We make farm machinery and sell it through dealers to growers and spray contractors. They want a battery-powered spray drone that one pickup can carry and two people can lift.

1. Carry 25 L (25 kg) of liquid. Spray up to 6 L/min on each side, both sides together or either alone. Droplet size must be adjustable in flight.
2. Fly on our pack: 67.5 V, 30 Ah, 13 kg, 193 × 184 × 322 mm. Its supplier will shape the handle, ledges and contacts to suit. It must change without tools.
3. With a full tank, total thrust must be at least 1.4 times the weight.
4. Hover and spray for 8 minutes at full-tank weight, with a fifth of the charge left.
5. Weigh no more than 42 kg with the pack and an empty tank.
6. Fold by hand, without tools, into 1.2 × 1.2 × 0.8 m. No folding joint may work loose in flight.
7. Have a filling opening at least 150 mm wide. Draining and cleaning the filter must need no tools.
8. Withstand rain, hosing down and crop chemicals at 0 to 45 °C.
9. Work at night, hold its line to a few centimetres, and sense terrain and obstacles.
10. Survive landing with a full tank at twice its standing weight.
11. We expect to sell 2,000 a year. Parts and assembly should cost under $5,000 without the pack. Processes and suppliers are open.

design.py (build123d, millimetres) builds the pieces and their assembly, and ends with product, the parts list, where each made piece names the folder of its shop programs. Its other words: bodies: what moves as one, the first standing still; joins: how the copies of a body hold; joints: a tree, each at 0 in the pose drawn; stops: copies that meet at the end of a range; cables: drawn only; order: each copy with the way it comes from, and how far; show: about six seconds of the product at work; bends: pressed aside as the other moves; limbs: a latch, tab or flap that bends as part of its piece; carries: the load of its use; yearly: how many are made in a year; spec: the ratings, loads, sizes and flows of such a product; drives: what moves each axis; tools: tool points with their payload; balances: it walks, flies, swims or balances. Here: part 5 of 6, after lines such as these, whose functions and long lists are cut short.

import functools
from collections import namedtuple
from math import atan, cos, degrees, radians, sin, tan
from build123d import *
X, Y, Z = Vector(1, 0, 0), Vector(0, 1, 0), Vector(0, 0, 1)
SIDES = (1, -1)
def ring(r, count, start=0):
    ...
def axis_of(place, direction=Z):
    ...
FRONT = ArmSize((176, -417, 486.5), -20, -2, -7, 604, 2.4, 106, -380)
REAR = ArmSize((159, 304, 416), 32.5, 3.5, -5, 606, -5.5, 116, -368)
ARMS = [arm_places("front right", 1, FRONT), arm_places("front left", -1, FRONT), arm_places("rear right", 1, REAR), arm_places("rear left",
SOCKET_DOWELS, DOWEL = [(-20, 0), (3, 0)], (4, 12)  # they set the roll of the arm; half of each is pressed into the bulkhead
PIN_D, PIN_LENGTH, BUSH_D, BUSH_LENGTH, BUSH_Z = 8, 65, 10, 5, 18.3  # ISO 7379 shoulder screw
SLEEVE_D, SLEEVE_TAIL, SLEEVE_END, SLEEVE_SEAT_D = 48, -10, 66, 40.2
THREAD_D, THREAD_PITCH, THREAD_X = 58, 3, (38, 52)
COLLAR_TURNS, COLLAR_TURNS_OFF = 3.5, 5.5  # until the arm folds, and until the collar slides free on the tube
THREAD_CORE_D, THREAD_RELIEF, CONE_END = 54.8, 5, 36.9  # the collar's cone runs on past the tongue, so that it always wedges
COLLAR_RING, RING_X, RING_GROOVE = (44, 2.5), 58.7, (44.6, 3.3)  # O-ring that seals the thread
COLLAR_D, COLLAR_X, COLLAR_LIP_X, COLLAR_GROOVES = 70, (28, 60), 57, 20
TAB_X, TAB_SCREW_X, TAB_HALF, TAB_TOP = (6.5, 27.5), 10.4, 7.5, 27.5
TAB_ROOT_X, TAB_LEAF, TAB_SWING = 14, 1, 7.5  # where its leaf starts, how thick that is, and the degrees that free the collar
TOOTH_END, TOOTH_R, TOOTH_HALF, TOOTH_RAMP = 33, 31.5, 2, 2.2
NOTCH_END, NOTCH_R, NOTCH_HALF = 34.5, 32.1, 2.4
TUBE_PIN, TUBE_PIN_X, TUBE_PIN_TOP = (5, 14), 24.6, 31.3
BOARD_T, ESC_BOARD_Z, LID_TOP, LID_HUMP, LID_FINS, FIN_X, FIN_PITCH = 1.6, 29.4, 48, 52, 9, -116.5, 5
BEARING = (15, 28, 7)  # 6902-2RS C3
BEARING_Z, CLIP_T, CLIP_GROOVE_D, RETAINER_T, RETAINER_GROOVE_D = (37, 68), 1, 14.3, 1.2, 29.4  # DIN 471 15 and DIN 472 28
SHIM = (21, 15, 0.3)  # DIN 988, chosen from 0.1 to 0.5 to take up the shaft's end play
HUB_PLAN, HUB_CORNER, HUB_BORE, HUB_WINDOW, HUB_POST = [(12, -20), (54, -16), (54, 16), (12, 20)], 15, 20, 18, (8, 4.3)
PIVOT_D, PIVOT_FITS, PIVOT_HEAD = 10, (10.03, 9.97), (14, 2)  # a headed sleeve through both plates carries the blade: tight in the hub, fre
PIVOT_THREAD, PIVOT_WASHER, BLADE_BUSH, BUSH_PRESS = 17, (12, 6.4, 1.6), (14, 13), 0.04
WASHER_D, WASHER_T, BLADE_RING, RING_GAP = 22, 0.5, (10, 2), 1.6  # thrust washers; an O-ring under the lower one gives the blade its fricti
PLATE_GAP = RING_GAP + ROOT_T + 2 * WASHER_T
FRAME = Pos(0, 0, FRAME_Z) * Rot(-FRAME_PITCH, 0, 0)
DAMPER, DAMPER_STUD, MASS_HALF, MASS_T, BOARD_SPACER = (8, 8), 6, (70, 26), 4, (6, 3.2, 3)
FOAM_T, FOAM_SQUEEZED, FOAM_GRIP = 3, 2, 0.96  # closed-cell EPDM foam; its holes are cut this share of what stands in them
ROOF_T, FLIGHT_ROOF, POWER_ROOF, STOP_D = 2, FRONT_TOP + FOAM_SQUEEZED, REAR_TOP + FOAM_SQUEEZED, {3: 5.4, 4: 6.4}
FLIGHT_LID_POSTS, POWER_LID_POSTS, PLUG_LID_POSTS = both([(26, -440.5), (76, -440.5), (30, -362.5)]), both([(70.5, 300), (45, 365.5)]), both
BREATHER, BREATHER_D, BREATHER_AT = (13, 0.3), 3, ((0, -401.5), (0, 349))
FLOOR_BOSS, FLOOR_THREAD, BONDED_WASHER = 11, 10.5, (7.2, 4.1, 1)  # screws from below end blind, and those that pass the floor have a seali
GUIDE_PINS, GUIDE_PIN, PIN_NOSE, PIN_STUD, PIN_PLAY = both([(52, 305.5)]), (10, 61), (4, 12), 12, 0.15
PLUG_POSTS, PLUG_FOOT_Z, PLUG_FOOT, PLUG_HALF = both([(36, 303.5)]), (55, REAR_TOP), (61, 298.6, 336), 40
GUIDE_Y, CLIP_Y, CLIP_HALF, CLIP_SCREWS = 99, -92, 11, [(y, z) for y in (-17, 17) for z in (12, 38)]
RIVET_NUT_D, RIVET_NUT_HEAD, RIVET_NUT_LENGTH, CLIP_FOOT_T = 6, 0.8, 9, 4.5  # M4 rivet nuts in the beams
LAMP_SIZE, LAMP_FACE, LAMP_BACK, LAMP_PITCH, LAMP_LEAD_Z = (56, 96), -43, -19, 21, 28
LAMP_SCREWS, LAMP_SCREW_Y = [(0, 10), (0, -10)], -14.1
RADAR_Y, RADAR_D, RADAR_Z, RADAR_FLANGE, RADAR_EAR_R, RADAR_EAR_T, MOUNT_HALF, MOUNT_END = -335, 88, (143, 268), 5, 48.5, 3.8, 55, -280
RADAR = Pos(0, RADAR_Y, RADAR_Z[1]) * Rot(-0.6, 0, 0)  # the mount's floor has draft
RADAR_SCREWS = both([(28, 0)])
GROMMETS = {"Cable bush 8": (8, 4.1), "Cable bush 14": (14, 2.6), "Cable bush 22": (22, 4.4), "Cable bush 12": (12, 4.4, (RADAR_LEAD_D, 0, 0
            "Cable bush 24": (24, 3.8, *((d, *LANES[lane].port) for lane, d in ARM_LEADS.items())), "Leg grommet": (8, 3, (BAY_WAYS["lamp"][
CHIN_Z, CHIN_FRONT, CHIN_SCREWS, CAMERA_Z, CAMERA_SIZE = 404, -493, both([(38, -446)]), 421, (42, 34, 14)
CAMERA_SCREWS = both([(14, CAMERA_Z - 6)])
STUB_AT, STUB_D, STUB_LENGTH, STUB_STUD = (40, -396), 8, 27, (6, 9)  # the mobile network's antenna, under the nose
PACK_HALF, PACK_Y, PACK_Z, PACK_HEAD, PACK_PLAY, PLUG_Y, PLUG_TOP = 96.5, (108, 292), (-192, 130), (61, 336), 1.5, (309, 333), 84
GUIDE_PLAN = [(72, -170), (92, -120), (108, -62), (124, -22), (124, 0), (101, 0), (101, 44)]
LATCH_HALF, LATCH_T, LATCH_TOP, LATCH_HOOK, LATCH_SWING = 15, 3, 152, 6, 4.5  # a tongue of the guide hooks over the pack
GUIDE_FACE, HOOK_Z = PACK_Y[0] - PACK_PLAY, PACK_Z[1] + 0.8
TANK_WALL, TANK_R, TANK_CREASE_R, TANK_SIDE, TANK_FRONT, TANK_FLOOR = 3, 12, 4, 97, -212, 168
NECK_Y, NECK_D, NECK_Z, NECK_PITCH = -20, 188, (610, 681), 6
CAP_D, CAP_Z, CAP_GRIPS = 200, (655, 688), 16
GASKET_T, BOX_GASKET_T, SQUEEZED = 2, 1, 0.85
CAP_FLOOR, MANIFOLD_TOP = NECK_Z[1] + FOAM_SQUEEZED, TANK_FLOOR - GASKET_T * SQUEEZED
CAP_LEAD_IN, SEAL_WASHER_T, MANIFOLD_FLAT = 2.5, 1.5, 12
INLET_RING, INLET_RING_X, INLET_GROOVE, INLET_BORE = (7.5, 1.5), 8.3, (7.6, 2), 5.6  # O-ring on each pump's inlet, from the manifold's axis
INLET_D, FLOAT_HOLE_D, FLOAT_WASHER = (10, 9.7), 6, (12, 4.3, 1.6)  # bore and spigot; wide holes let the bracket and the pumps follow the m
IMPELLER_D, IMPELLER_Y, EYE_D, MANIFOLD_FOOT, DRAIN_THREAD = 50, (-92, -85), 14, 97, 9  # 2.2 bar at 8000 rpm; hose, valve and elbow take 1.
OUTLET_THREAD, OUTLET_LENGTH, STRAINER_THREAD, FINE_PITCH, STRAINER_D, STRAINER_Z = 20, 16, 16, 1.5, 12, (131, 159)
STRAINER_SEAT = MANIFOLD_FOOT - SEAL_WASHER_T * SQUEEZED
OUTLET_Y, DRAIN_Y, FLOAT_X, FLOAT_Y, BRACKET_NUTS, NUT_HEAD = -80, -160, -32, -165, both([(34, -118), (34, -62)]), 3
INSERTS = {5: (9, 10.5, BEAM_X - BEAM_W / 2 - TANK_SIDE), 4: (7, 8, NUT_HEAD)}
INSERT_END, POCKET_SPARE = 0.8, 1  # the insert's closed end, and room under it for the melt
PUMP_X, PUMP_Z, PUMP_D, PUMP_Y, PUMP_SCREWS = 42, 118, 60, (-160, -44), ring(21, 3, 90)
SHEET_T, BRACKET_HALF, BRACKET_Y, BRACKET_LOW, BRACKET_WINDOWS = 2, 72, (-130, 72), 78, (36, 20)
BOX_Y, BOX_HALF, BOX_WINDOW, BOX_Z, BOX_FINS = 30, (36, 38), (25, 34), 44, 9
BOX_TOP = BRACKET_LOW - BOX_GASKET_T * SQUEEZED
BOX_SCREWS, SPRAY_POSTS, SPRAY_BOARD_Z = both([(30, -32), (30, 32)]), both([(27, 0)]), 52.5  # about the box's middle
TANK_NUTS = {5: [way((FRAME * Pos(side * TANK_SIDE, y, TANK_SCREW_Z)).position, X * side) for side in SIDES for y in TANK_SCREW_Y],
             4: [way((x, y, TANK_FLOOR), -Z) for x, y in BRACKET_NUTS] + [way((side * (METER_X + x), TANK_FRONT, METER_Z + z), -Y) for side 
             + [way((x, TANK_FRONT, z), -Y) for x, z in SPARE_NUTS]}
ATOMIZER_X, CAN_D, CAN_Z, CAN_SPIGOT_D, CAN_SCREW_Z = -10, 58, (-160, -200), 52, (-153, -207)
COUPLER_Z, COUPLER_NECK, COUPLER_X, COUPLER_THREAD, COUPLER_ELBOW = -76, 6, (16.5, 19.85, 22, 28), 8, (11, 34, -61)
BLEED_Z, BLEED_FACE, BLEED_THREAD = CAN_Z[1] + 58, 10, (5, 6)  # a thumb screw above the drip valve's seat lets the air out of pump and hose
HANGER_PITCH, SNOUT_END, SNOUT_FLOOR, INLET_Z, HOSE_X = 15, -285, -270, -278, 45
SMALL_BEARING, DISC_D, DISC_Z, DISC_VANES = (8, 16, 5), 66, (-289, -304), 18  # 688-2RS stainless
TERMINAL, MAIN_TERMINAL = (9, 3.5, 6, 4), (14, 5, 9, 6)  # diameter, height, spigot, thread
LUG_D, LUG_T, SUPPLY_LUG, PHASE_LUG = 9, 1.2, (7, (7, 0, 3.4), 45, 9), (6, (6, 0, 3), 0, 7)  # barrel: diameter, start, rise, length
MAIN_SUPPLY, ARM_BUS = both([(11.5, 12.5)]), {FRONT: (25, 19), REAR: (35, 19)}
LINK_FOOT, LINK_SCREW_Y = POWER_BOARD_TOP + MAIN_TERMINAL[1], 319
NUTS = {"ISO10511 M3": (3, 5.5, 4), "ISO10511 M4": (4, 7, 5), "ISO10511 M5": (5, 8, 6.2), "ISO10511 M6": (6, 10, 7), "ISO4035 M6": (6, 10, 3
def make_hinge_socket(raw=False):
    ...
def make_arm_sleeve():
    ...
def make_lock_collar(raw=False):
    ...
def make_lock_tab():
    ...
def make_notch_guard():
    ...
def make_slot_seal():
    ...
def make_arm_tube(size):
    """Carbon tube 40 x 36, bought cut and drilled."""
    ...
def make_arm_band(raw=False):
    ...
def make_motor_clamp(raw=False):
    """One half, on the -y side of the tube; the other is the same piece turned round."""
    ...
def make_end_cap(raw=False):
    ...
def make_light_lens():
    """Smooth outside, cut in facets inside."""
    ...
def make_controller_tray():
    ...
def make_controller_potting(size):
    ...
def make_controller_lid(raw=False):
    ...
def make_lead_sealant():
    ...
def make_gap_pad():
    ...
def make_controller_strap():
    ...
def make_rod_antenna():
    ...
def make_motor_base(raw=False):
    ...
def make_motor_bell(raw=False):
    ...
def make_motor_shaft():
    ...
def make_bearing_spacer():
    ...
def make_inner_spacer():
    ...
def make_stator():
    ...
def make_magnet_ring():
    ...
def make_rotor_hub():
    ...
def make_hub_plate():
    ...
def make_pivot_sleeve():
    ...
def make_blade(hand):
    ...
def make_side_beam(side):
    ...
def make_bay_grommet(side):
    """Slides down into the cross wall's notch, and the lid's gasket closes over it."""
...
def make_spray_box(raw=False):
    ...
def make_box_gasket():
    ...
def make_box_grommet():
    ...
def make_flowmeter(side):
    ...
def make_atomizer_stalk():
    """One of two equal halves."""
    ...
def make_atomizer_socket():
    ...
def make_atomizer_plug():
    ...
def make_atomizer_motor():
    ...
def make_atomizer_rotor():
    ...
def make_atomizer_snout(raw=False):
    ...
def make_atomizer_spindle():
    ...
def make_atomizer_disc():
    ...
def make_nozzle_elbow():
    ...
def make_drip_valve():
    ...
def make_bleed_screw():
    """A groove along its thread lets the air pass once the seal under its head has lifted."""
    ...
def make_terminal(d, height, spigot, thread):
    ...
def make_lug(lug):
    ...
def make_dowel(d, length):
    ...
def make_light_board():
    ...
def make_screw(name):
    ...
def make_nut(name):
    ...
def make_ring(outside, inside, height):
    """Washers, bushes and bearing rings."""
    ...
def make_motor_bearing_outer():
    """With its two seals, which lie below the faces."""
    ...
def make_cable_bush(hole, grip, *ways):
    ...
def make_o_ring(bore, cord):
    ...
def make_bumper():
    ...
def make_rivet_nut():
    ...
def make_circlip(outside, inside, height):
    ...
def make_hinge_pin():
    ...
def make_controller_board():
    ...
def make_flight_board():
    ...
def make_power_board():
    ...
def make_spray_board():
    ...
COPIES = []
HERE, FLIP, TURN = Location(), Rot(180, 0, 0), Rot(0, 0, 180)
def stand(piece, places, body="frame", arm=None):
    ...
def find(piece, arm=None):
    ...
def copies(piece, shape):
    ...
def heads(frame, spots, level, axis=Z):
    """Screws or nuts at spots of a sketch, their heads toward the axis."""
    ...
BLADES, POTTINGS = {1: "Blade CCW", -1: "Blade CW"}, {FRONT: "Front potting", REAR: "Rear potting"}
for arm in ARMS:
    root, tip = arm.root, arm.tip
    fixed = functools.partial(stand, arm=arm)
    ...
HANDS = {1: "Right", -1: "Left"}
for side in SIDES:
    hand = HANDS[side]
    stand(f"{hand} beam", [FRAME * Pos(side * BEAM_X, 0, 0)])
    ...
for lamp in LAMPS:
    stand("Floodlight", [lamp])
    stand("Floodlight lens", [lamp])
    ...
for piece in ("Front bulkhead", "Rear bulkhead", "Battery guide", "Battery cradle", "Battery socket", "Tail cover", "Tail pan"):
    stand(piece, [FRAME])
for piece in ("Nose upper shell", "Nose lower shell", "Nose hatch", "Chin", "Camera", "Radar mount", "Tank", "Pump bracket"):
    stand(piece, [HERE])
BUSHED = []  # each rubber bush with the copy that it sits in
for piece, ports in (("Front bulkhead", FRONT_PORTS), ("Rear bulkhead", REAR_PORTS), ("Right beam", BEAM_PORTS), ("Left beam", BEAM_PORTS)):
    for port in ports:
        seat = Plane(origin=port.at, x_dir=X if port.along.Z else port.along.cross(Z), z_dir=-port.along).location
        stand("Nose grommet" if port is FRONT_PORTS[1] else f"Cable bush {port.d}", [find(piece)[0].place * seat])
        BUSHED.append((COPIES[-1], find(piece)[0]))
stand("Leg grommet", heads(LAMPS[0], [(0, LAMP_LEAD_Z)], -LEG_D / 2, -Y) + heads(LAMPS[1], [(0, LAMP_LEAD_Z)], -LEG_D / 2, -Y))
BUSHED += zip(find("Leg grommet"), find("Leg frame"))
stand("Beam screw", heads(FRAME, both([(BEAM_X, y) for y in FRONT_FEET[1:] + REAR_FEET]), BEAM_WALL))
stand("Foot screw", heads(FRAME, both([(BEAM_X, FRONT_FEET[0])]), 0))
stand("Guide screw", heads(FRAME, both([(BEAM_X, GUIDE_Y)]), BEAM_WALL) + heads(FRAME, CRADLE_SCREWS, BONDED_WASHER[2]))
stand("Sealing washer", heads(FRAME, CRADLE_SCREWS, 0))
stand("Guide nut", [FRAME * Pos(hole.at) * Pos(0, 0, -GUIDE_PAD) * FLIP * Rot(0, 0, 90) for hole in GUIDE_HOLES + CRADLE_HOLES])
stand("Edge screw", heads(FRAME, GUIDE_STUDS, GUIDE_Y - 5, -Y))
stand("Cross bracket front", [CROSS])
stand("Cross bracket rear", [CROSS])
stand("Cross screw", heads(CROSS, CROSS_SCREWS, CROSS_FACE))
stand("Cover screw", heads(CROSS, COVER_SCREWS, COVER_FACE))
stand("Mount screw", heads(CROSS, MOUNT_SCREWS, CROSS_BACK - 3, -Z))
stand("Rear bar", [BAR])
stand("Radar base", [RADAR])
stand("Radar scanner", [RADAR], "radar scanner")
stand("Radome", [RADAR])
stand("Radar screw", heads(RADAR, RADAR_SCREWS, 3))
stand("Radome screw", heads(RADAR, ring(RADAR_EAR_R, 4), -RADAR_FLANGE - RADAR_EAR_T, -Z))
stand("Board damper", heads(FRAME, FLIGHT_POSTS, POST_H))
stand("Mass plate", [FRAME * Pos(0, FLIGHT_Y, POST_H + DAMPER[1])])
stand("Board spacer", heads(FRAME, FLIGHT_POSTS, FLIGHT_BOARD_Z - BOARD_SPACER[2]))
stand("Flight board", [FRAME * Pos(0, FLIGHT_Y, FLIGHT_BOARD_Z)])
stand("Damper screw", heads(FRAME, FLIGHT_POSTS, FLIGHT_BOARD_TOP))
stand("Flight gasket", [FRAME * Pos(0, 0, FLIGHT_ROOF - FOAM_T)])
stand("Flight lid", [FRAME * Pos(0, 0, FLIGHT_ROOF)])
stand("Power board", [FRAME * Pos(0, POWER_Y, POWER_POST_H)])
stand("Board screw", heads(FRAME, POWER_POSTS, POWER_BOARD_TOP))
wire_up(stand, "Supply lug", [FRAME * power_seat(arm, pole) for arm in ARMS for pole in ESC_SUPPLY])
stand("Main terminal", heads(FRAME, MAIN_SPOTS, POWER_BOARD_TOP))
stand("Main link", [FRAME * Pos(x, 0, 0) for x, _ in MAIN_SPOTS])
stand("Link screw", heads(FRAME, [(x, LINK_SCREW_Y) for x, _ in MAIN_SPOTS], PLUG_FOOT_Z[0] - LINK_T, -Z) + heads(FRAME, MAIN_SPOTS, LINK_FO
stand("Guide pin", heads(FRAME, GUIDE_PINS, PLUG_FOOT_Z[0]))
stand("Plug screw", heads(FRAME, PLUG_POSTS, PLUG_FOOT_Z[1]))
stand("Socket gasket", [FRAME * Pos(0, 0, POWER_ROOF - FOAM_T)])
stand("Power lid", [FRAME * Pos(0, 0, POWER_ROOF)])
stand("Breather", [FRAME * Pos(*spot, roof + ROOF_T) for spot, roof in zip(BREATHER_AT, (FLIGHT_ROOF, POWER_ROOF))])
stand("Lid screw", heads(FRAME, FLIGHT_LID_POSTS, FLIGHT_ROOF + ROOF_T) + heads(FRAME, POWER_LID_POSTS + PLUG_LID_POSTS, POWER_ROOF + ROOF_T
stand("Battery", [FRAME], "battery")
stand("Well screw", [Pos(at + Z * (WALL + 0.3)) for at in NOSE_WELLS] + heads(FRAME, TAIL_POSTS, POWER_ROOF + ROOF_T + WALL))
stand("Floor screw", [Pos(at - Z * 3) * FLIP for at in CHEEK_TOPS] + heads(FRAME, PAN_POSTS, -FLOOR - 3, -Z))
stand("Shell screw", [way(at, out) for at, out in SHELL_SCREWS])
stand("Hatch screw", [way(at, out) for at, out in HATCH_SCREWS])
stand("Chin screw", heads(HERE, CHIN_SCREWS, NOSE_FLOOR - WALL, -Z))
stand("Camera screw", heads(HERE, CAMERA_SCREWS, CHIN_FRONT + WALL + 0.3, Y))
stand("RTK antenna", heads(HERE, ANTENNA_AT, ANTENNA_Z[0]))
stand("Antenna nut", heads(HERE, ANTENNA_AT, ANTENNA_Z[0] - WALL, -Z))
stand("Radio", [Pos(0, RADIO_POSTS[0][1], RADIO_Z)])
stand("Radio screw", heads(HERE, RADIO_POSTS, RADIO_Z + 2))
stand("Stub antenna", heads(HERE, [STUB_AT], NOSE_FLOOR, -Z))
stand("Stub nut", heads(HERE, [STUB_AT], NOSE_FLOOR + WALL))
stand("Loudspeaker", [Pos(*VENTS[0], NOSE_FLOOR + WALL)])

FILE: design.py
stand("Tank nut M5", TANK_NUTS[5])
stand("Tank nut M4", TANK_NUTS[4])
stand("Tank cap", [Pos(0, NECK_Y, 0)], "cap")
stand("Cap gasket", [Pos(0, NECK_Y, CAP_FLOOR - FOAM_T)], "cap")
stand("Vent washer", [Pos(0, NECK_Y, CAP_Z[1])], "cap")
stand("Vent", [Pos(0, NECK_Y, CAP_Z[1] + SEAL_WASHER_T * SQUEEZED)], "cap")
stand("Vent nut", [Pos(0, NECK_Y, CAP_Z[1] - 3) * FLIP], "cap")
stand("Tank outlet", [Pos(0, y, TANK_FLOOR + TANK_WALL) for y in (OUTLET_Y, DRAIN_Y)])
stand("Outlet gasket", [Pos(0, y, TANK_FLOOR - GASKET_T) for y in (OUTLET_Y, DRAIN_Y)])
stand("Drain valve", [Pos(0, DRAIN_Y, 0)])
stand("Manifold", [Pos(0, OUTLET_Y, 0)])
stand("Drain washer", [Pos(0, OUTLET_Y, MANIFOLD_FOOT - SEAL_WASHER_T)])
stand("Strainer", [Pos(0, OUTLET_Y, 0)])
stand("Float washer", [Pos(FLOAT_X, FLOAT_Y, TANK_FLOOR + TANK_WALL)])
stand("Float switch", [Pos(FLOAT_X, FLOAT_Y, TANK_FLOOR + TANK_WALL + SEAL_WASHER_T * SQUEEZED)])
stand("Float nut", [Pos(FLOAT_X, FLOAT_Y, TANK_FLOOR) * FLIP])
for piece, spots, level, axis in (("Bracket screw", BRACKET_NUTS, TANK_FLOOR - NUT_HEAD - SHEET_T, -Z),
                                  ("Pump screw", [(side * PUMP_X + x, PUMP_Z + z) for side in SIDES for x, z in PUMP_SCREWS], PUMP_Y[1] + SHEET_T, Y)):
    stand("Wide washer", heads(HERE, spots, level, axis))
    stand(piece, [place * Pos(0, 0, FLOAT_WASHER[2]) for place in heads(HERE, spots, level, axis)])
BOX = Pos(0, BOX_Y, 0)
stand("Spray box", [BOX])
stand("Box gasket", [BOX * Pos(0, 0, BOX_TOP)])
stand("Box grommet", [BOX * Pos(0, 0, BRACKET_LOW)])
stand("Box screw", heads(BOX, BOX_SCREWS, BRACKET_LOW + SHEET_T))
stand("Spray board", [BOX * Pos(0, 0, SPRAY_BOARD_Z)])
stand("Spray board screw", heads(BOX, SPRAY_POSTS, SPRAY_BOARD_Z + BOARD_T))

FASTENERS = {  # screws in tapped metal are set with thread locker; nuts have a nylon insert or bear against a seal
    "Socket screw": "ISO4762 M6x16", "Short socket screw": "ISO4762 M6x14", "Beam screw": "ISO4762 M6x14", "Foot screw": "ISO4762 M6x12", "Tab screw": "ISO10642 M3x8", "Band screw": "TAPPING 2.2x9.5",
    "Strap screw": "ISO4762 M3x20", "Tray screw": "ISO4762 M3x16", "Keel bolt": "ISO4762 M5x50", "Motor screw": "ISO4762 M4x16", "Clamp screw": "ISO4762 M4x10", "Locating screw": "ISO7380 M4x6",
    "Hub screw": "ISO7380 M4x35", "Pivot screw": "ISO7380 M6x16", "Cap screw": "TAPPING 2.2x9.5", "Hanger bolt": "ISO4762 M3x25", "Can screw": "ISO4762 M3x10", "Spindle set screw": "ISO4026 M3x4",
    "Disc screw": "ISO4762 M4x10", "Leg bolt": "ISO4762 M5x45", "Clip screw": "ISO7380 M4x14", "Tee screw": "TAPPING 3.5x16", "Leg pin": "ISO4762 M4x45",
    "Tank screw": "ISO4762 M5x16", "Meter screw": "ISO4762 M4x12", "Lamp screw": "ISO10642 M4x12", "Saddle screw": "TAPPING 3.5x16", "Guide screw": "ISO4762 M4x16", "Cross screw": "TAPPING 3.5x16",
    "Cover screw": "TAPPING 3.5x19", "Mount screw": "TAPPING 3.5x16", "Radar screw": "ISO4762 M4x10", "Radome screw": "ISO4762 M3x8", "Board screw": "ISO4762 M3x8",
    "Terminal screw": "ISO7380 M4x6", "Link screw": "ISO4762 M6x10", "Damper screw": "ISO4762 M3x12", "Lid screw": "ISO7380 M3x8",
    "Plug screw": "ISO10642 M4x16", "Well screw": "ISO4762 M4x12", "Floor screw": "ISO4762 M4x12", "Shell screw": "TAPPING 2.9x9.5", "Hatch screw": "TAPPING 2.9x9.5",
    "Edge screw": "TAPPING 2.9x9.5", "Keeper screw": "TAPPING 2.9x13",
    "Chin screw": "TAPPING 3.5x13", "Camera screw": "ISO4762 M3x8", "Radio screw": "TAPPING 3.5x13", "Bracket screw": "ISO4762 M4x12", "Pump screw": "ISO4762 M4x12",
    "Box screw": "ISO4762 M3x10", "Spray board screw": "ISO4762 M3x6", "Pin nut": "ISO10511 M6", "Keel nut": "ISO10511 M5", "Hanger nut": "ISO10511 M3",
    "Guide nut": "ISO10511 M4", "Leg nut": "ISO10511 M5", "Leg pin nut": "ISO10511 M4", "Antenna nut": "ISO4035 M12x1", "Stub nut": "ISO4035 M6", "Vent nut": "ISO4035 M12x1", "Float nut": "ISO4035 M10x1"}


def fasteners(piece):
    name = FASTENERS[piece]
    return copies(piece, make_nut(name) if name in NUTS else make_screw(name))


if __name__ == "__main__":
    assembly = Compound(children=[
        *copies("Right beam", make_side_beam(1)),  # Right beam
        *copies("Left beam", make_side_beam(-1)),  # Left beam
        *copies("Front bulkhead", make_front_bulkhead()),  # Front bulkhead
        *copies("Rear bulkhead", make_rear_bulkhead()),  # Rear bulkhead
        *copies("Stowing clip", make_stowing_clip()),  # Stowing clip
        *copies("Rivet nut", make_rivet_nut()),  # Rivet nut
        *copies("Bumper", make_bumper()),  # Bumper
        *copies("Leg pin washer", make_ring(9, 4.3, 0.8)),  # Leg pin washer
        *copies("Leg frame", make_leg_frame()),  # Leg frame
        *copies("Right front leg socket", make_leg_socket(0, 1)),  # Right front leg socket
        *copies("Left front leg socket", make_leg_socket(0, -1)),  # Left front leg socket
        *copies("Right rear leg socket", make_leg_socket(1, 1)),  # Right rear leg socket
        *copies("Left rear leg socket", make_leg_socket(1, -1)),  # Left rear leg socket
        *copies("Cross bracket front", make_cross_front()),  # Cross bracket front
        *copies("Cross bracket rear", make_cross_rear()),  # Cross bracket rear
        *copies("Rear bar", make_rear_bar()),  # Rear bar
        *copies("Bar clamp A", make_bar_clamp()),  # Bar clamp A
        *copies("Bar clamp B", make_other_bar_clamp()),  # Bar clamp B
        *copies("Lamp saddle", make_lamp_saddle()),  # Lamp saddle
        *copies("Lamp strap", make_lamp_strap()),  # Lamp strap
        *copies("Floodlight", make_floodlight()),  # Floodlight
        *copies("Floodlight lens", make_floodlight_lens()),  # Floodlight lens
        *copies("Radar mount", make_radar_mount()),  # Radar mount
        *copies("Radome", make_radome()),  # Radome
        *copies("Radar base", make_radar_base()),  # Radar base
        *copies("Radar scanner", make_radar_scanner()),  # Radar scanner
        *copies("Hinge socket", make_hinge_socket()),  # Hinge socket
        *copies("Socket dowel", make_dowel(*DOWEL)),  # Socket dowel
        *copies("Tube pin", make_dowel(*TUBE_PIN)),  # Tube pin
        *copies("Notch guard", make_notch_guard()),  # Notch guard
        *copies("Hinge pin", make_hinge_pin()),  # Hinge pin
        *copies("Pin washer", make_ring(12, 6.4, 1.6)),  # Pin washer
        *copies("Arm sleeve", make_arm_sleeve()),  # Arm sleeve
        *copies("Hinge bush", make_ring(BUSH_D, PIN_D + 0.04, BUSH_LENGTH)),  # Hinge bush
        *copies("Lock collar", make_lock_collar()),  # Lock collar
        *copies("Collar ring", make_o_ring(*COLLAR_RING)),  # Collar ring
        *copies("Lock tab", make_lock_tab()),  # Lock tab
        *copies("Front tube", make_arm_tube(FRONT)),  # Front tube
        *copies("Rear tube", make_arm_tube(REAR)),  # Rear tube
        *copies("Arm band", make_arm_band()),  # Arm band
        *copies("Rod antenna", make_rod_antenna()),  # Rod antenna
        *copies("Controller tray", make_controller_tray()),  # Controller tray
        *copies("Slot seal", make_slot_seal()),  # Slot seal
        *copies("Controller lid", make_controller_lid()),  # Controller lid
        *copies("Controller strap", make_controller_strap()),  # Controller strap
        *copies("Gap pad", make_gap_pad()),  # Gap pad
        *copies("Front potting", make_controller_potting(FRONT)),  # Front potting
        *copies("Rear potting", make_controller_potting(REAR)),  # Rear potting
        *copies("Lead sealant", make_lead_sealant()),  # Lead sealant
        *copies("Controller board", make_controller_board()),  # Controller board
        *copies("Terminal", make_terminal(*TERMINAL)),  # Terminal
        *copies("Supply lug", make_lug(SUPPLY_LUG)),  # Supply lug
        *copies("Phase lug", make_lug(PHASE_LUG)),  # Phase lug
        *copies("Motor clamp", make_motor_clamp()),  # Motor clamp
        *copies("End cap", make_end_cap()),  # End cap
        *copies("Light board", make_light_board()),  # Light board
        *copies("Light lens", make_light_lens()),  # Light lens
        *copies("Motor base", make_motor_base()),  # Motor base
        *copies("Stator", make_stator()),  # Stator
        *copies("Motor bearing outer", make_motor_bearing_outer()),  # Motor bearing outer
        *copies("Motor bearing inner", make_ring(19.5, BEARING[0], BEARING[2])),  # Motor bearing inner
        *copies("Bearing spacer", make_bearing_spacer()),  # Bearing spacer
        *copies("Inner spacer", make_inner_spacer()),  # Inner spacer
        *copies("Retaining ring", make_circlip(RETAINER_GROOVE_D, 24.6, RETAINER_T)),  # Retaining ring
        *copies("Motor bell", make_motor_bell()),  # Motor bell
        *copies("Magnet ring", make_magnet_ring()),  # Magnet ring
        *copies("Motor shaft", make_motor_shaft()),  # Motor shaft
        *copies("Shaft circlip", make_circlip(19, CLIP_GROOVE_D, CLIP_T)),  # Shaft circlip
        *copies("Rotor hub", make_rotor_hub()),  # Rotor hub
        *copies("Hub plate", make_hub_plate()),  # Hub plate
        *copies("Hub post", make_ring(*HUB_POST, PLATE_GAP)),  # Hub post
        *copies("Pivot washer", make_ring(*PIVOT_WASHER)),  # Pivot washer
        *copies("Blade CCW", make_blade(1)),  # Blade CCW
        *copies("Blade CW", make_blade(-1)),  # Blade CW
        *copies("Blade bush", make_ring(BLADE_BUSH[0], PIVOT_D + 0.05, BLADE_BUSH[1])),  # Blade bush
        *copies("Blade washer", make_ring(WASHER_D, PIVOT_D + 0.5, WASHER_T)),  # Blade washer
        *copies("Blade ring", make_o_ring(*BLADE_RING)),  # Blade ring
        *copies("Pivot sleeve", make_pivot_sleeve()),  # Pivot sleeve
        *copies("Shaft shim", make_ring(*SHIM)),  # Shaft shim
        *copies("Atomizer stalk", make_atomizer_stalk()),  # Atomizer stalk
        *copies("Atomizer motor", make_atomizer_motor()),  # Atomizer motor
        *copies("Atomizer rotor", make_atomizer_rotor()),  # Atomizer rotor
        *copies("Atomizer snout", make_atomizer_snout()),  # Atomizer snout
        *copies("Atomizer spindle", make_atomizer_spindle()),  # Atomizer spindle
        *copies("Spindle bearing outer", make_ring(SMALL_BEARING[1], 10.9, SMALL_BEARING[2])),  # Spindle bearing outer
        *copies("Spindle bearing inner", make_ring(10.8, SMALL_BEARING[0], SMALL_BEARING[2])),  # Spindle bearing inner
        *copies("Atomizer disc", make_atomizer_disc()),  # Atomizer disc
        *copies("Nozzle elbow", make_nozzle_elbow()),  # Nozzle elbow
        *copies("Drip valve", make_drip_valve()),  # Drip valve
        *copies("Bleed screw", make_bleed_screw()),  # Bleed screw
        *copies("Bleed washer", make_ring(9, BLEED_THREAD[0], SEAL_WASHER_T)),  # Bleed washer
        *copies("Atomizer socket", make_atomizer_socket()),  # Atomizer socket
        *copies("Atomizer plug", make_atomizer_plug()),  # Atomizer plug
        *copies("Tank", make_tank()),  # Tank
        *copies("Tank cap", make_tank_cap()),  # Tank cap
        *copies("Cap gasket", make_cap_gasket()),  # Cap gasket
        *copies("Vent", make_vent()),  # Vent
        *copies("Vent washer", make_ring(22, 12, SEAL_WASHER_T)),  # Vent washer
        *copies("Float washer", make_ring(20, 10, SEAL_WASHER_T)),  # Float washer
        *copies("Inlet ring", make_o_ring(*INLET_RING)),  # Inlet ring
        *copies("Box grommet", make_box_grommet()),  # Box grommet
        *copies("Tank nut M5", make_tank_nut(5)),  # Tank nut M5
        *copies("Tank nut M4", make_tank_nut(4)),  # Tank nut M4
        *copies("Strainer", make_strainer()),  # Strainer
        *copies("Outlet gasket", make_outlet_gasket()),  # Outlet gasket
        *copies("Manifold", make_manifold()),  # Manifold
        *copies("Tank outlet", make_tank_outlet()),  # Tank outlet
        *copies("Drain valve", make_drain_valve()),  # Drain valve
        *copies("Drain washer", make_ring(22, STRAINER_THREAD, SEAL_WASHER_T)),  # Drain washer
        *copies("Wide washer", make_ring(*FLOAT_WASHER)),  # Wide washer
        *copies("Float switch", make_float_switch()),  # Float switch
        *copies("Pump bracket", make_pump_bracket()),  # Pump bracket
        *copies("Right pump", make_pump(1)),  # Right pump
        *copies("Left pump", make_pump(-1)),  # Left pump
        *copies("Right pump rotor", make_pump_rotor()),  # Right pump rotor
        *copies("Left pump rotor", make_pump_rotor()),  # Left pump rotor
        *copies("Right flowmeter", make_flowmeter(1)),  # Right flowmeter
        *copies("Left flowmeter", make_flowmeter(-1)),  # Left flowmeter
        *copies("Spray box", make_spray_box()),  # Spray box
        *copies("Box gasket", make_box_gasket()),  # Box gasket
        *copies("Spray board", make_spray_board()),  # Spray board
        *copies("Nose upper shell", make_nose_upper()),  # Nose upper shell
        *copies("Nose lower shell", make_nose_lower()),  # Nose lower shell
        *copies("Nose hatch", make_nose_hatch()),  # Nose hatch
        *copies("Chin", make_chin()),  # Chin
        *copies("Camera", make_camera()),  # Camera
        *copies("RTK antenna", make_rtk_antenna()),  # RTK antenna
        *copies("Stub antenna", make_stub_antenna()),  # Stub antenna
        *copies("Radio", make_radio()),  # Radio
        *copies("Loudspeaker", make_loudspeaker()),  # Loudspeaker
        *copies("Flight board", make_flight_board()),  # Flight board
        *copies("Board damper", make_board_damper()),  # Board damper
        *copies("Mass plate", make_mass_plate()),  # Mass plate
        *copies("Board spacer", make_ring(*BOARD_SPACER)),  # Board spacer
        *copies("Flight lid", make_flight_lid()),  # Flight lid
        *copies("Tail cover", make_tail_cover()),  # Tail cover
        *copies("Tail pan", make_tail_pan()),  # Tail pan
        *copies("Power board", make_power_board()),  # Power board
        *copies("Main terminal", make_terminal(*MAIN_TERMINAL)),  # Main terminal
        *copies("Main link", make_main_link()),  # Main link
        *copies("Power lid", make_power_lid()),  # Power lid
        *copies("Socket gasket", make_socket_gasket()),  # Socket gasket
        *copies("Guide pin", make_guide_pin()),  # Guide pin
        *copies("Battery socket", make_battery_socket()),  # Battery socket
        *copies("Battery guide", make_battery_guide()),  # Battery guide
        *copies("Battery cradle", make_battery_cradle()),  # Battery cradle
        *copies("Battery", make_battery()),  # Battery
        *copies("Cable bush 8", make_cable_bush(*GROMMETS["Cable bush 8"])),  # Cable bush 8
        *copies("Cable bush 12", make_cable_bush(*GROMMETS["Cable bush 12"])),  # Cable bush 12
        *copies("Cable bush 14", make_cable_bush(*GROMMETS["Cable bush 14"])),  # Cable bush 14
        *copies("Cable bush 22", make_cable_bush(*GROMMETS["Cable bush 22"])),  # Cable bush 22
        *copies("Cable bush 24", make_cable_bush(*GROMMETS["Cable bush 24"])),  # Cable bush 24
        *copies("Nose grommet", make_cable_bush(*GROMMETS["Nose grommet"])),  # Nose grommet
        *copies("Leg grommet", make_cable_bush(*GROMMETS["Leg grommet"])),  # Leg grommet
        *copies("Right bay grommet", make_bay_grommet(1)),  # Right bay grommet
        *copies("Left bay grommet", make_bay_grommet(-1)),  # Left bay grommet
        *copies("Right web sealant", make_web_sealant(1)),  # Right web sealant
        *copies("Left web sealant", make_web_sealant(-1)),  # Left web sealant
        *copies("Flight gasket", make_flight_gasket()),  # Flight gasket
        *copies("Breather", make_ring(BREATHER[0], 0, BREATHER[1])),  # Breather
        *copies("Sealing washer", make_ring(*BONDED_WASHER)),  # Sealing washer
        *fasteners("Socket screw"),  # Socket screw
        *fasteners("Short socket screw"),  # Short socket screw
        *fasteners("Beam screw"),  # Beam screw
        *fasteners("Foot screw"),  # Foot screw
        *fasteners("Tab screw"),  # Tab screw
        *fasteners("Terminal screw"),  # Terminal screw
        *fasteners("Link screw"),  # Link screw
        *fasteners("Damper screw"),  # Damper screw
        *fasteners("Lid screw"),  # Lid screw
        *fasteners("Band screw"),  # Band screw
        *fasteners("Strap screw"),  # Strap screw
        *fasteners("Tray screw"),  # Tray screw
        *fasteners("Keel bolt"),  # Keel bolt
        *fasteners("Motor screw"),  # Motor screw
        *fasteners("Clamp screw"),  # Clamp screw
        *fasteners("Locating screw"),  # Locating screw
        *fasteners("Hub screw"),  # Hub screw
        *fasteners("Pivot screw"),  # Pivot screw
        *fasteners("Cap screw"),  # Cap screw
        *fasteners("Hanger bolt"),  # Hanger bolt
        *fasteners("Can screw"),  # Can screw
        *fasteners("Spindle set screw"),  # Spindle set screw
        *fasteners("Disc screw"),  # Disc screw
        *fasteners("Leg bolt"),  # Leg bolt
        *fasteners("Clip screw"),  # Clip screw
        *fasteners("Tee screw"),  # Tee screw
        *fasteners("Leg pin"),  # Leg pin
        *fasteners("Tank screw"),  # Tank screw
        *fasteners("Meter screw"),  # Meter screw
        *fasteners("Lamp screw"),  # Lamp screw
        *fasteners("Saddle screw"),  # Saddle screw
        *fasteners("Guide screw"),  # Guide screw
        *fasteners("Cross screw"),  # Cross screw
        *fasteners("Cover screw"),  # Cover screw
        *fasteners("Mount screw"),  # Mount screw
        *fasteners("Radar screw"),  # Radar screw
        *fasteners("Radome screw"),  # Radome screw
        *fasteners("Board screw"),  # Board screw
        *fasteners("Plug screw"),  # Plug screw
        *fasteners("Well screw"),  # Well screw
        *fasteners("Floor screw"),  # Floor screw
        *fasteners("Shell screw"),  # Shell screw
        *fasteners("Hatch screw"),  # Hatch screw
        *fasteners("Edge screw"),  # Edge screw
        *fasteners("Keeper screw"),  # Keeper screw
        *fasteners("Chin screw"),  # Chin screw
        *fasteners("Camera screw"),  # Camera screw
        *fasteners("Radio screw"),  # Radio screw
        *fasteners("Bracket screw"),  # Bracket screw
        *fasteners("Pump screw"),  # Pump screw
        *fasteners("Box screw"),  # Box screw
        *fasteners("Spray board screw"),  # Spray board screw
        *fasteners("Pin nut"),  # Pin nut
        *fasteners("Keel nut"),  # Keel nut
        *fasteners("Hanger nut"),  # Hanger nut
        *fasteners("Guide nut"),  # Guide nut
        *fasteners("Leg nut"),  # Leg nut
        *fasteners("Leg pin nut"),  # Leg pin nut
        *fasteners("Antenna nut"),  # Antenna nut
        *fasteners("Stub nut"),  # Stub nut
        *fasteners("Vent nut"),  # Vent nut
        *fasteners("Float nut"),  # Float nut
    ])

# ---------------------------------------------------------------- the product
BLACK, CHARCOAL, SHELL_GREY, SILVER = "#1c1c1e plastic", "#2e2e30 plastic", "#a9abb0 plastic", "#c4c6c8 paint"
COATED, YELLOW = "#1e1e20 paint", "#f2ee3a plastic"
MADE = {  # material: {finish: pieces}
    "aluminium A380": {COATED: ["Front bulkhead", "Rear bulkhead", "Hinge socket", "Motor clamp", "Right front leg socket", "Left front leg socket", "Right rear leg socket",
                                "Left rear leg socket", "Spray box"], "#2e2e30 paint": ["Lock collar"], SILVER: ["Motor base", "Motor bell", "Controller lid"]},
    "aluminium 7075-T6": {"aluminium": ["Rotor hub", "Hub plate"]},
    "aluminium 6061-T6": {COATED: ["Right beam", "Left beam", "Leg frame", "Rear bar", "Arm sleeve"], "aluminium": ["Bearing spacer", "Inner spacer"]},
    "aluminium 5052-H32": {COATED: ["Pump bracket", "Flight lid", "Power lid"]},
    "copper": {"tin": ["Main link"]},
    "stainless steel 304": {"stainless steel": ["Mass plate"]},
    "alloy steel 42CrMo4": {"nickel": ["Motor shaft"]},
    "stainless steel 303": {"stainless steel": ["Atomizer spindle", "Pivot sleeve"]},
    "PA6-GF30": {BLACK: ["Stowing clip", "Cross bracket front", "Cross bracket rear", "Bar clamp A", "Bar clamp B", "Lamp saddle", "Lamp strap", "Radar mount", "Controller tray", "Controller strap",
                         "End cap", "Battery guide", "Battery cradle", "Atomizer stalk", "Atomizer snout"],
                 CHARCOAL: ["Arm band", "Blade CCW", "Blade CW"]},
    "ASA": {SHELL_GREY: ["Nose upper shell", "Nose lower shell", "Tail cover"], YELLOW: ["Nose hatch"], "#47484b plastic": ["Chin"], CHARCOAL: ["Radome", "Tail pan"]},
    "PC": {"clear": ["Light lens"]},
    "PP": {CHARCOAL: ["Tank cap", "Manifold"]},
    "HDPE": {"#ececec plastic": ["Tank"]},
    "acetal (POM)": {CHARCOAL: ["Atomizer disc"], YELLOW: ["Lock tab"]},
    "rubber EPDM": {"black rubber": ["Outlet gasket", "Box gasket"]},
    "foam": {"black rubber": ["Cap gasket", "Socket gasket", "Flight gasket"]},  # closed-cell EPDM
    "FR4": {"green plastic": ["Controller board", "Flight board", "Power board", "Spray board"], "white plastic": ["Light board"]}}
pieces = {piece: {"folder": piece.lower().replace(" ", "_"), "material": material, "finish": finish}
          for material, looks in MADE.items() for finish, kinds in looks.items() for piece in kinds}
pieces |= {piece: {"bought": name, "finish": "stainless steel"} for piece, name in FASTENERS.items()}


def thread(d, pitch, start, end, male=False):
    return {"male": male, "d": d, "pitch": pitch, "from": list(start), "to": list(end)}


def buy(piece, name, finish, material, grams, threads=(), **more):
    pieces[piece] = {"bought": name, "finish": finish, "material": material, "grams": grams, **({"threads": list(threads)} if threads else {}), **more}


for piece, name in (("Pin washer", "ISO7089 M6"), ("Pivot washer", "ISO7089 M6"), ("Leg pin washer", "ISO7089 M4"), ("Socket dowel", "ISO2338 4x12"), ("Tube pin", "ISO2338 5x14"),
                    ("Blade ring", "ORING 10x2"), ("Motor bearing outer", "BEARING 6902"), ("Motor bearing inner", "BEARING 6902"),
                    ("Spindle bearing outer", "BEARING 688"), ("Spindle bearing inner", "BEARING 688"),
                    ("Collar ring", "ORING 44x2.5"), ("Inlet ring", "ORING 7.5x1.5")):  # bearings sealed and stainless, O-rings of FKM
    pieces[piece] = {"bought": name}
for piece in ("Front tube", "Rear tube"):
    buy(piece, f"carbon fibre tube 40 x 36, cut and drilled for the {piece.split()[0].lower()} arm", "#202022 plastic", "carbon fibre", 230)
buy("Hinge pin", "shoulder screw ISO 7379 8 x 65 M6, class 12.9, zinc flake coated", "zinc steel", "alloy steel 42CrMo4", 33, [thread(6, 1, (0, 0, -PIN_LENGTH), (0, 0, -PIN_LENGTH - 11), True)])
buy("Hinge bush", "wrapped plain bush 8 x 10 x 5", "bronze", "phosphor bronze", 1.2)
buy("Blade bush", "plain bush 10 x 14 x 13", "bronze", "phosphor bronze", 8.5)
buy("Blade washer", "acetal thrust washer 10.5 x 22 x 0.5", "black plastic", "acetal (POM)", 0.2)
buy("Shaft shim", "shim ring DIN 988 15 x 21 x 0.3", "stainless steel", "stainless steel 304", 0.4)
buy("Hub post", "aluminium spacer 4.3 x 8 x 16", "aluminium", "aluminium 6061-T6", 1.6)
buy("Wide washer", "thick washer DIN 7349 M4", "stainless steel", "stainless steel 304", 1.2)
buy("Bumper", "cellular rubber buffer 12 x 9", "black rubber", "rubber EPDM", 0.6)
buy("Notch guard", "rubber edge trim, cut to length", "black rubber", "rubber EPDM", 0.5)
buy("Slot seal", "EPDM edge seal with a 4 mm lip, cut to length and joined", "black rubber", "rubber EPDM", 2.5)

buy("Board damper", "silicone gel vibration mount 8 x 8, M3 male and female, 0.5 N/mm", "grey rubber", "silicone", 1.2,
    [thread(3, 0.5, (0, 0, 0), (0, 0, -DAMPER_STUD), True), thread(3, 0.5, (0, 0, DAMPER[1]), (0, 0, DAMPER[1] - 4.5))])
buy("Board spacer", "nylon spacer 3.2 x 6 x 3", "white plastic", "PA6", 0.1)
for piece, (_, height, _, size), amps, grams in (("Terminal", TERMINAL, 120, 1.7), ("Main terminal", MAIN_TERMINAL, 300, 6)):
    buy(piece, f"tinned solder-in screw terminal M{size}, {amps} A", "tin", "brass C360", grams, [thread(size, {4: 0.7, 6: 1}[size], (0, 0, height), (0, 0, -1.5))])
buy("Supply lug", "tinned crimp ring lug M4 for 8 AWG, bent 45 degrees, sleeved", "tin", "copper", 3)
buy("Phase lug", "tinned crimp ring lug M4 for 10 AWG, sleeved", "tin", "copper", 2)
buy("Guide pin", "locating pin 10 x 61 with tapered nose, flats and M6 stud", "stainless steel", "stainless steel 420", 36, [thread(6, 1, (0, 0, 0), (0, 0, -PIN_STUD), True)])
buy("Drain washer", "EPDM sealing washer 16 x 22 x 1.5", "black rubber", "rubber EPDM", 0.3)
buy("Rivet nut", "knurled rivet nut M4", "stainless steel", "stainless steel 304", 1.2, [thread(4, 0.7, (0, 0, RIVET_NUT_HEAD), (0, 0, -RIVET_NUT_LENGTH))])
SEALANT = "neutral-cure silicone sealant"
buy("Lead sealant", SEALANT, "black rubber", "silicone", 0.3)  # the lid's rim is bedded in it too
for piece in POTTINGS.values():
    buy(piece, "two-part soft polyurethane potting compound", "grey rubber", "polyurethane rubber", 36)
buy("Box grommet", "slit six-way rubber cable grommet for a 20 mm hole", "black rubber", "rubber EPDM", 2)
buy("Vent washer", "EPDM sealing washer 12 x 22 x 1.5", "black rubber", "rubber EPDM", 0.5)
buy("Float washer", "EPDM sealing washer 10 x 20 x 1.5", "black rubber", "rubber EPDM", 0.4)
buy("Retaining ring", "retaining ring DIN 472 28 x 1.2", "blackened steel", "spring steel", 1.8, flexible=True)
buy("Shaft circlip", "circlip DIN 471 15 x 1", "blackened steel", "spring steel", 0.7, flexible=True)
for piece, (hole, _, *ways) in GROMMETS.items():
    kind = f"slit {len(ways)}-way rubber sealing grommet" if ways else "rubber grommet"
    buy(piece, f"{kind} for a {hole} mm hole", "black rubber", "rubber EPDM", hole / (8 if len(ways) > 1 else 20))
for hand, ways in zip(HANDS.values(), (2, 1)):
    buy(f"{hand} bay grommet", f"slit {ways}-way rubber cable entry insert 18 x 25", "black rubber", "rubber EPDM", 3)
    buy(f"{hand} web sealant", SEALANT, "black rubber", "silicone", 1.2)
buy("Breather", "self-adhesive membrane vent 13 mm on a polyester carrier, IP67", "white plastic", "PET", 0.05)
buy("Sealing washer", "bonded sealing washer M4, 4.1 x 7.2 x 1", "stainless steel", "stainless steel 304", 0.2)
buy("Gap pad", "self-adhesive thermal insulating gap pad 30 x 6 x 1.2, 5 W/mK", "grey rubber", "silicone", 0.6)
MOTOR = "frameless outrunner motor 8925, 65 rpm/V, 75 V, 60 A rated, 120 A peak, resin coated"
buy("Stator", MOTOR, "copper", "electrical steel M270-35A", 780)
buy("Magnet ring", MOTOR, "steel", "steel", 170)
buy("Rod antenna", "2.4 GHz rubber whip antenna with clip for a 40 tube", BLACK, "TPE", 18)
buy("RTK antenna", "helical RTK antenna, M12 stud", CHARCOAL, "ASA", 35, [thread(12, 1, (0, 0, 0), (0, 0, -11), True)])
buy("Stub antenna", "4G stub antenna, M6 stud", BLACK, "ASA", 5, [thread(6, 1, (0, 0, 0), (0, 0, -STUB_STUD[1]), True)])
buy("Radio", "RTK receiver, 4G modem and radio link module 12 V 6 W", "aluminium", "aluminium", 60)
buy("Loudspeaker", "waterproof loudspeaker 28 mm 8 ohm 3 W", BLACK, "ABS", 22)
buy("Camera", "low-light pilot camera 12 V 2 W", BLACK, "aluminium", 40, [thread(3, 0.5, (x, CHIN_FRONT, z), (x, CHIN_FRONT - 8, z)) for x, z in CAMERA_SCREWS])
LAMP = "LED floodlight 24 to 90 V 20 W IP67"
buy("Floodlight", LAMP, COATED, "aluminium", 130, [thread(4, 0.7, (x, LAMP_BACK, z), (x, LAMP_BACK - 10, z)) for x, z in LAMP_SCREWS])
buy("Floodlight lens", LAMP, "#d6d6d6 plastic", "PC", 15)
SCANNER = "rotating 360 degree radar scanner with its motor, 12 V 10 W"
buy("Radar base", SCANNER, COATED, "aluminium", 230, [thread(3, 0.5, (x, y, -RADAR_FLANGE), (x, y, 0)) for x, y in ring(RADAR_EAR_R, 4)]
    + [thread(4, 0.7, (x, y, 0), (x, y, -9)) for x, y in RADAR_SCREWS])
buy("Radar scanner", SCANNER, "aluminium", "aluminium", 110)
SPINNER = "sealed brushless atomizer motor 75 V 200 W with built-in driver"
buy("Atomizer motor", SPINNER, COATED, "aluminium", 190, [thread(3, 0.5, (0, side * CAN_SPIGOT_D / 2, z), (0, side * (CAN_SPIGOT_D / 2 - 8), z)) for z in CAN_SCREW_Z for side in SIDES])
buy("Atomizer rotor", SPINNER, "steel", "steel", 80)
COUPLER = "sealed three-pin screw-lock connector 125 V 5 A IP67"
buy("Atomizer socket", COUPLER + ", panel plug", "nickel", "brass C360", 5, [thread(COUPLER_THREAD, 1, *((x, 0, COUPLER_Z) for x in COUPLER_X[2:]), True)])
buy("Atomizer plug", COUPLER + ", angled cable socket", BLACK, "TPU", 8, [thread(COUPLER_THREAD, 1, *((x, 0, COUPLER_Z) for x in COUPLER_X[2:]))])
buy("Nozzle elbow", "push-in nozzle elbow for 8 hose", BLACK, "acetal (POM)", 9)
buy("Drip valve", "diaphragm anti-drip valve for 8 hose, with bleed port and band clip", BLACK, "PP", 18,
    [thread(BLEED_THREAD[0], 0.8, (HOSE_X, BLEED_FACE, BLEED_Z), (HOSE_X, 4, BLEED_Z))])
buy("Bleed screw", "knurled bleed screw M5", BLACK, "acetal (POM)", 0.8, [thread(BLEED_THREAD[0], 0.8, (0, 0, 0), (0, 0, -BLEED_THREAD[1]), True)])
buy("Bleed washer", "EPDM sealing washer 5 x 9 x 1.5", "black rubber", "rubber EPDM", 0.1)
for hand in HANDS.values():
    pump = f"centrifugal pump 6 L/min at 1.8 bar with brushless motor 75 V 130 W and built-in driver, {hand.lower()} hand"
    buy(f"{hand} pump", pump, CHARCOAL, "PP", 290, [thread(4, 0.7, (x, PUMP_Y[1], z), (x, PUMP_Y[1] - 10, z)) for x, z in PUMP_SCREWS])
    buy(f"{hand} pump rotor", pump, "steel", "stainless steel 316", 90)
    buy(f"{hand} flowmeter", "electromagnetic flowmeter 0.3 to 8 L/min, 5 V", CHARCOAL, "PP", 55)
for size, (d, depth, head) in INSERTS.items():
    buy(f"Tank nut M{size}", f"blind knurled heat-set insert M{size}, {d} x {depth}, with a collar", "stainless steel", "stainless steel 316", 4 * size - 12,
        [thread(size, 0.3 + size / 10, (0, 0, head), (0, 0, INSERT_END - depth))])
buy("Tank outlet", "tank outlet fitting M20 x 1.5", BLACK, "PP", 7, [thread(OUTLET_THREAD, FINE_PITCH, (0, 0, 0), (0, 0, -OUTLET_LENGTH), True)])
buy("Drain valve", "angled ball valve M20 x 1.5 with locking lever, 10 bore, 14 hose tail", BLACK, "PP", 25,
    [thread(OUTLET_THREAD, FINE_PITCH, (0, 0, MANIFOLD_TOP), (0, 0, MANIFOLD_TOP - 13))])
buy("Strainer", "50 mesh thimble strainer on a wing drain plug M16 x 1.5", BLACK, "PP", 6,
    [thread(STRAINER_THREAD, FINE_PITCH, (0, 0, STRAINER_SEAT), (0, 0, STRAINER_SEAT + DRAIN_THREAD - 1), True)])
buy("Float switch", "float level switch M10, sealed", "white plastic", "PP", 12, [thread(10, 1, (0, 0, 0), (0, 0, -TANK_WALL - 10), True)])
buy("Vent", "tank breather valve M12", BLACK, "PP", 4, [thread(12, 1, (0, 0, 0), (0, 0, -12), True)])
buy("Battery socket", "sealed blade battery connector 300 A with signal pins and M6 terminals", BLACK, "PA6-GF30 V0", 160,
    [thread(6, 1, (x, LINK_SCREW_Y, PLUG_FOOT_Z[0]), (x, LINK_SCREW_Y, PLUG_FOOT_Z[0] + 12)) for x, _ in MAIN_SUPPLY]
    + [thread(3, 0.5, (x, y, POWER_ROOF), (x, y, PLUG_FOOT_Z[0] + 1)) for x, y in PLUG_LID_POSTS])
buy("Battery", "lithium battery pack 18S 67.5 V 30 Ah with fuse, protection board, thermistors, pre-charge and main switch", "#343436 plastic", "PC-ABS V0", 13000)
pieces["Arm sleeve"]["threads"] = [thread(THREAD_D, THREAD_PITCH, (THREAD_X[1], 0, 0), (THREAD_X[0], 0, 0), True)]
pieces["Lock collar"]["threads"] = [thread(THREAD_D, THREAD_PITCH, (CONE_END, 0, 0), (COLLAR_LIP_X - THREAD_RELIEF, 0, 0))]

bodies = {"frame": []}
for copy in COPIES:
    bodies.setdefault(copy.body, []).append(copy.name)

def names(piece, arm=None):
    return [copy.name for copy in find(piece, arm)]


def one(piece, arm=None):
    return names(piece, arm)[0]


def on_frame(piece):
    """The copies that belong to no arm."""
    return [copy.name for copy in find(piece) if copy.arm is None]


def xyz(vector):
    return [round(v, 4) for v in Vector(vector)]


def tube_of(arm):
    return one("Front tube" if arm.size is FRONT else "Rear tube", arm)


def paired(first, second, how, arm=None):
    """Joins copy to copy; a single copy takes all of the others."""
    a, b = names(first, arm), names(second, arm)
    return [[a[k % len(a)], b[k % len(b)], how] for k in range(max(len(a), len(b)))]


def hinge(name, on, place, axis=Z, moves=None, **more):
    return {"name": name, "type": "hinge", "on": on, "moves": moves or name, "at": xyz(place.position), "axis": xyz(axis_of(place, axis)), **more}


def drive(joint, fixed, moving, rated, peak, rpm):
    return {"joint": joint, "by": [fixed, moving], "rated": rated, "peak": peak, "speed": 6 * rpm, "brake": False}


def stowed(arm):
    """Tab pressed and collar backed off, blades swung in along the arm and turned a little away from the body."""
    return {f"{arm.name} tab": TAB_SWING, f"{arm.name} collar": 360 * COLLAR_TURNS, f"{arm.name} rotor": -STOW_TURN, f"{arm.name} blade 1": BLADE_FOLD, f"{arm.name} blade 2": -BLADE_FOLD}


BLADE_SWING, BLADE_FOLD, STOW_TURN = (-114, 116), 88, 25
joins, joints, stops, drives, bends, limbs = [], [], [], [], [], []
# Bearing seats are drawn and programmed at nominal size; their fits are k5 on the shafts and K7 in the motor base
for arm in ARMS:
    body, carbon = f"{arm.name} arm", tube_of(arm).split("-")[0]
    for first, second, how in (("Arm sleeve", carbon, "glue"), ("Hinge bush", "Arm sleeve", "press"), ("Collar ring", "Arm sleeve", "snap"), ("Arm band", carbon, "clamp"), ("Controller strap", carbon, "clamp"),
                               ("Motor clamp", carbon, "clamp"), ("Lead sealant", "Controller lid", "glue"), ("Light lens", "End cap", "glue"), ("Light board", "End cap", "glue"),
                               (POTTINGS[arm.size], "Controller tray", "glue"), ("Gap pad", "Controller lid", "glue"), ("Stator", "Motor base", "glue"), ("Motor bearing outer", "Motor base", "press"),
                               ("Retaining ring", "Motor base", "snap"), ("Magnet ring", "Motor bell", "glue"), ("Motor shaft", "Motor bell", "press"),
                               ("Motor bearing inner", "Motor shaft", "press"), ("Shaft circlip", "Motor shaft", "snap"), ("Blade bush", BLADES[arm.spin], "press"),
                               ("Pivot sleeve", "Rotor hub", "press"), ("Tube pin", "Arm sleeve", "press"), ("Notch guard", "Arm sleeve", "glue"), ("Slot seal", carbon, "glue"), ("Terminal", "Controller board", "solder")):
        joins += paired(first, second, how, arm)
    joins += [[dowel, one("Front bulkhead" if arm.size is FRONT else "Rear bulkhead"), "press"] for dowel in names("Socket dowel", arm)]
    limbs += [{"name": f"{arm.name} tab", "of": one("Lock tab", arm), "box": [[TAB_ROOT_X, SLEEVE_D / 2 + 1, -TAB_HALF - 1], [TOOTH_END + 1, NOTCH_R + 1, TAB_HALF + 1]],
               "at": xyz((arm.root * Pos(TAB_ROOT_X, TAB_TOP - TAB_LEAF / 2, 0)).position), "axis": xyz(axis_of(arm.root, -Z)), "range": [0, TAB_SWING]}]
    bends += [[names("Bumper")[2 * (arm.side < 0) + (arm.size is REAR)], tube_of(arm)]]
    joints += [hinge(f"{arm.name} fold", "frame", arm.root, moves=body, range=[0, arm.size.fold], after=stowed(arm) | stowed(ARMS[2 + (arm.side < 0)]), holds_by=[one("Lock collar", arm), one("Hinge socket", arm)]),
               hinge(f"{arm.name} collar", body, arm.root, X, type="screw", pitch=THREAD_PITCH, range=[0, 360 * COLLAR_TURNS_OFF], comes_out=True,
                     after={f"{arm.name} tab": TAB_SWING}, holds_by=[one("Lock tab", arm), one("Lock collar", arm)]),
               hinge(f"{arm.name} rotor", body, arm.tip, Z * arm.spin)]
    joints += [hinge(blade.body, f"{arm.name} rotor", blade.place, range=sorted(end * arm.spin for end in BLADE_SWING), holds_by=[washer, blade.name])
               for blade, washer in zip(find(BLADES[arm.spin], arm), names("Blade washer", arm)[2:])]
    stops += [{"joint": f"{arm.name} fold", "at": arm.size.fold, "between": [tube_of(arm), names("Stowing clip")[arm.side < 0]]}]
    drives += [drive(f"{arm.name} rotor", one("Stator", arm), one("Magnet ring", arm), 8, 16, 3500)]  # 6.5 N m hovers with a full tank, and 11 gives full thrust
    if arm.size is FRONT:
        joins += paired("Rod antenna", carbon, "clamp", arm)
        bends += [[one("Rod antenna", arm), tube_of(ARMS[2 + (arm.side < 0)])]]  # the rubber whip gives way to the folding rear arm
        continue
    for first, second, how in (("Nozzle elbow", "Atomizer snout", "snap"), ("Drip valve", "Atomizer motor", "clamp"), ("Spindle bearing outer", "Atomizer snout", "press"),
                               ("Spindle bearing inner", "Atomizer spindle", "press")):
        joins += paired(first, second, how, arm)
    joints += [hinge(f"{arm.name} disc", body, arm.tip * Pos(ATOMIZER_X, 0, SNOUT_FLOOR), -Z)]
    drives += [drive(f"{arm.name} disc", one("Atomizer motor", arm), one("Atomizer rotor", arm), 0.16, 0.32, 12000)]
for k, (side, hand) in enumerate(HANDS.items()):
    leg = names("Leg frame")[k]
    joins += [[one(f"{hand} {end} leg socket"), leg, "glue"] for end in ("front", "rear")]
    joins += [[names(half)[k], leg, "clamp"] for half in ("Lamp saddle", "Lamp strap")]
    joins += [[names(f"Bar clamp {half}")[k], one("Rear bar"), "clamp"] for half in "AB"]
    joins += [[one(f"{hand} web sealant"), one("Rear bulkhead"), "glue"], [names("Breather")[k], one(("Flight lid", "Power lid")[k]), "glue"]]
    joins += [[names("Inlet ring")[k], one(f"{hand} pump"), "snap"]]
    joins += [[nut, one(f"{hand} beam"), "crimp"] for nut in names("Rivet nut")[4 * k:4 * k + 4]]
    joins += [[bumper, names("Stowing clip")[k], "glue"] for bumper in names("Bumper")[2 * k:2 * k + 2]]
    joints += [hinge(f"{hand.lower()} impeller", "frame", Pos(side * PUMP_X, OUTLET_Y, PUMP_Z), Y)]
    drives += [drive(f"{hand.lower()} impeller", one(f"{hand} pump"), one(f"{hand} pump rotor"), 0.15, 0.3, 8000)]
joins += [[bush.name, host.name, "snap"] for bush, host in BUSHED] + paired("Box grommet", "Pump bracket", "snap")
joins += [[terminal, one("Power board"), "solder"] for terminal in on_frame("Terminal") + names("Main terminal")]
joins += paired("Tank nut M5", "Tank", "press") + paired("Tank nut M4", "Tank", "press") + paired("Cap gasket", "Tank cap", "press") + paired("Loudspeaker", "Nose lower shell", "glue")
joints += [hinge("radar scanner", "frame", RADAR),
           hinge("battery", "frame", FRAME * Pos(0, sum(PACK_Y) / 2, 0), type="slide", range=[0, 280], comes_out=True, after={"battery latch": LATCH_SWING}, holds_by="hand"),
           hinge("cap", "frame", Pos(0, NECK_Y, NECK_Z[1]), type="screw", pitch=NECK_PITCH, range=[0, 1080], comes_out=True)]
stops += [{"joint": "battery", "at": 0, "between": [one("Battery"), one("Right beam")]}]
LATCH_ROOT = (0, GUIDE_FACE - LATCH_T / 2, GUIDE_PLAN[-1][1] + 1)
limbs += [{"name": "battery latch", "of": one("Battery guide"), "box": [[-LATCH_HALF - 1, GUIDE_Y, LATCH_ROOT[2]], [LATCH_HALF + 1, GUIDE_FACE + LATCH_HOOK + 1, LATCH_TOP + 1]],
          "at": xyz((FRAME * Pos(LATCH_ROOT)).position), "axis": [1, 0, 0], "range": [0, LATCH_SWING]}]
drives += [drive("radar scanner", one("Radar base"), one("Radar scanner"), 0.02, 0.05, 900)]

def put(what, toward, travel, place=HERE):
    """One step of the assembly: a piece's copies, a list of copies or a group come from that side."""
    what = [what] if what[0] == "@" else names(what) if isinstance(what, str) else what
    return {"put": what, "from": xyz(axis_of(place, toward)), "travel": travel}


def along_own_axis(piece, travel, arm=None, pick=slice(None)):
    """Screws, nuts and bushes, those that point the same way in one step."""
    ways = {}
    for copy in find(piece, arm)[pick]:
        ways.setdefault(tuple(xyz(axis_of(copy.place))), []).append(copy.name)
    return [put(what, Vector(axis), travel) for axis, what in ways.items()]


def group(name, first, *steps):
    return {"group": name, "steps": [{"put": first if isinstance(first, list) else [first]}, *(step for item in steps for step in (item if isinstance(item, list) else [item]))]}
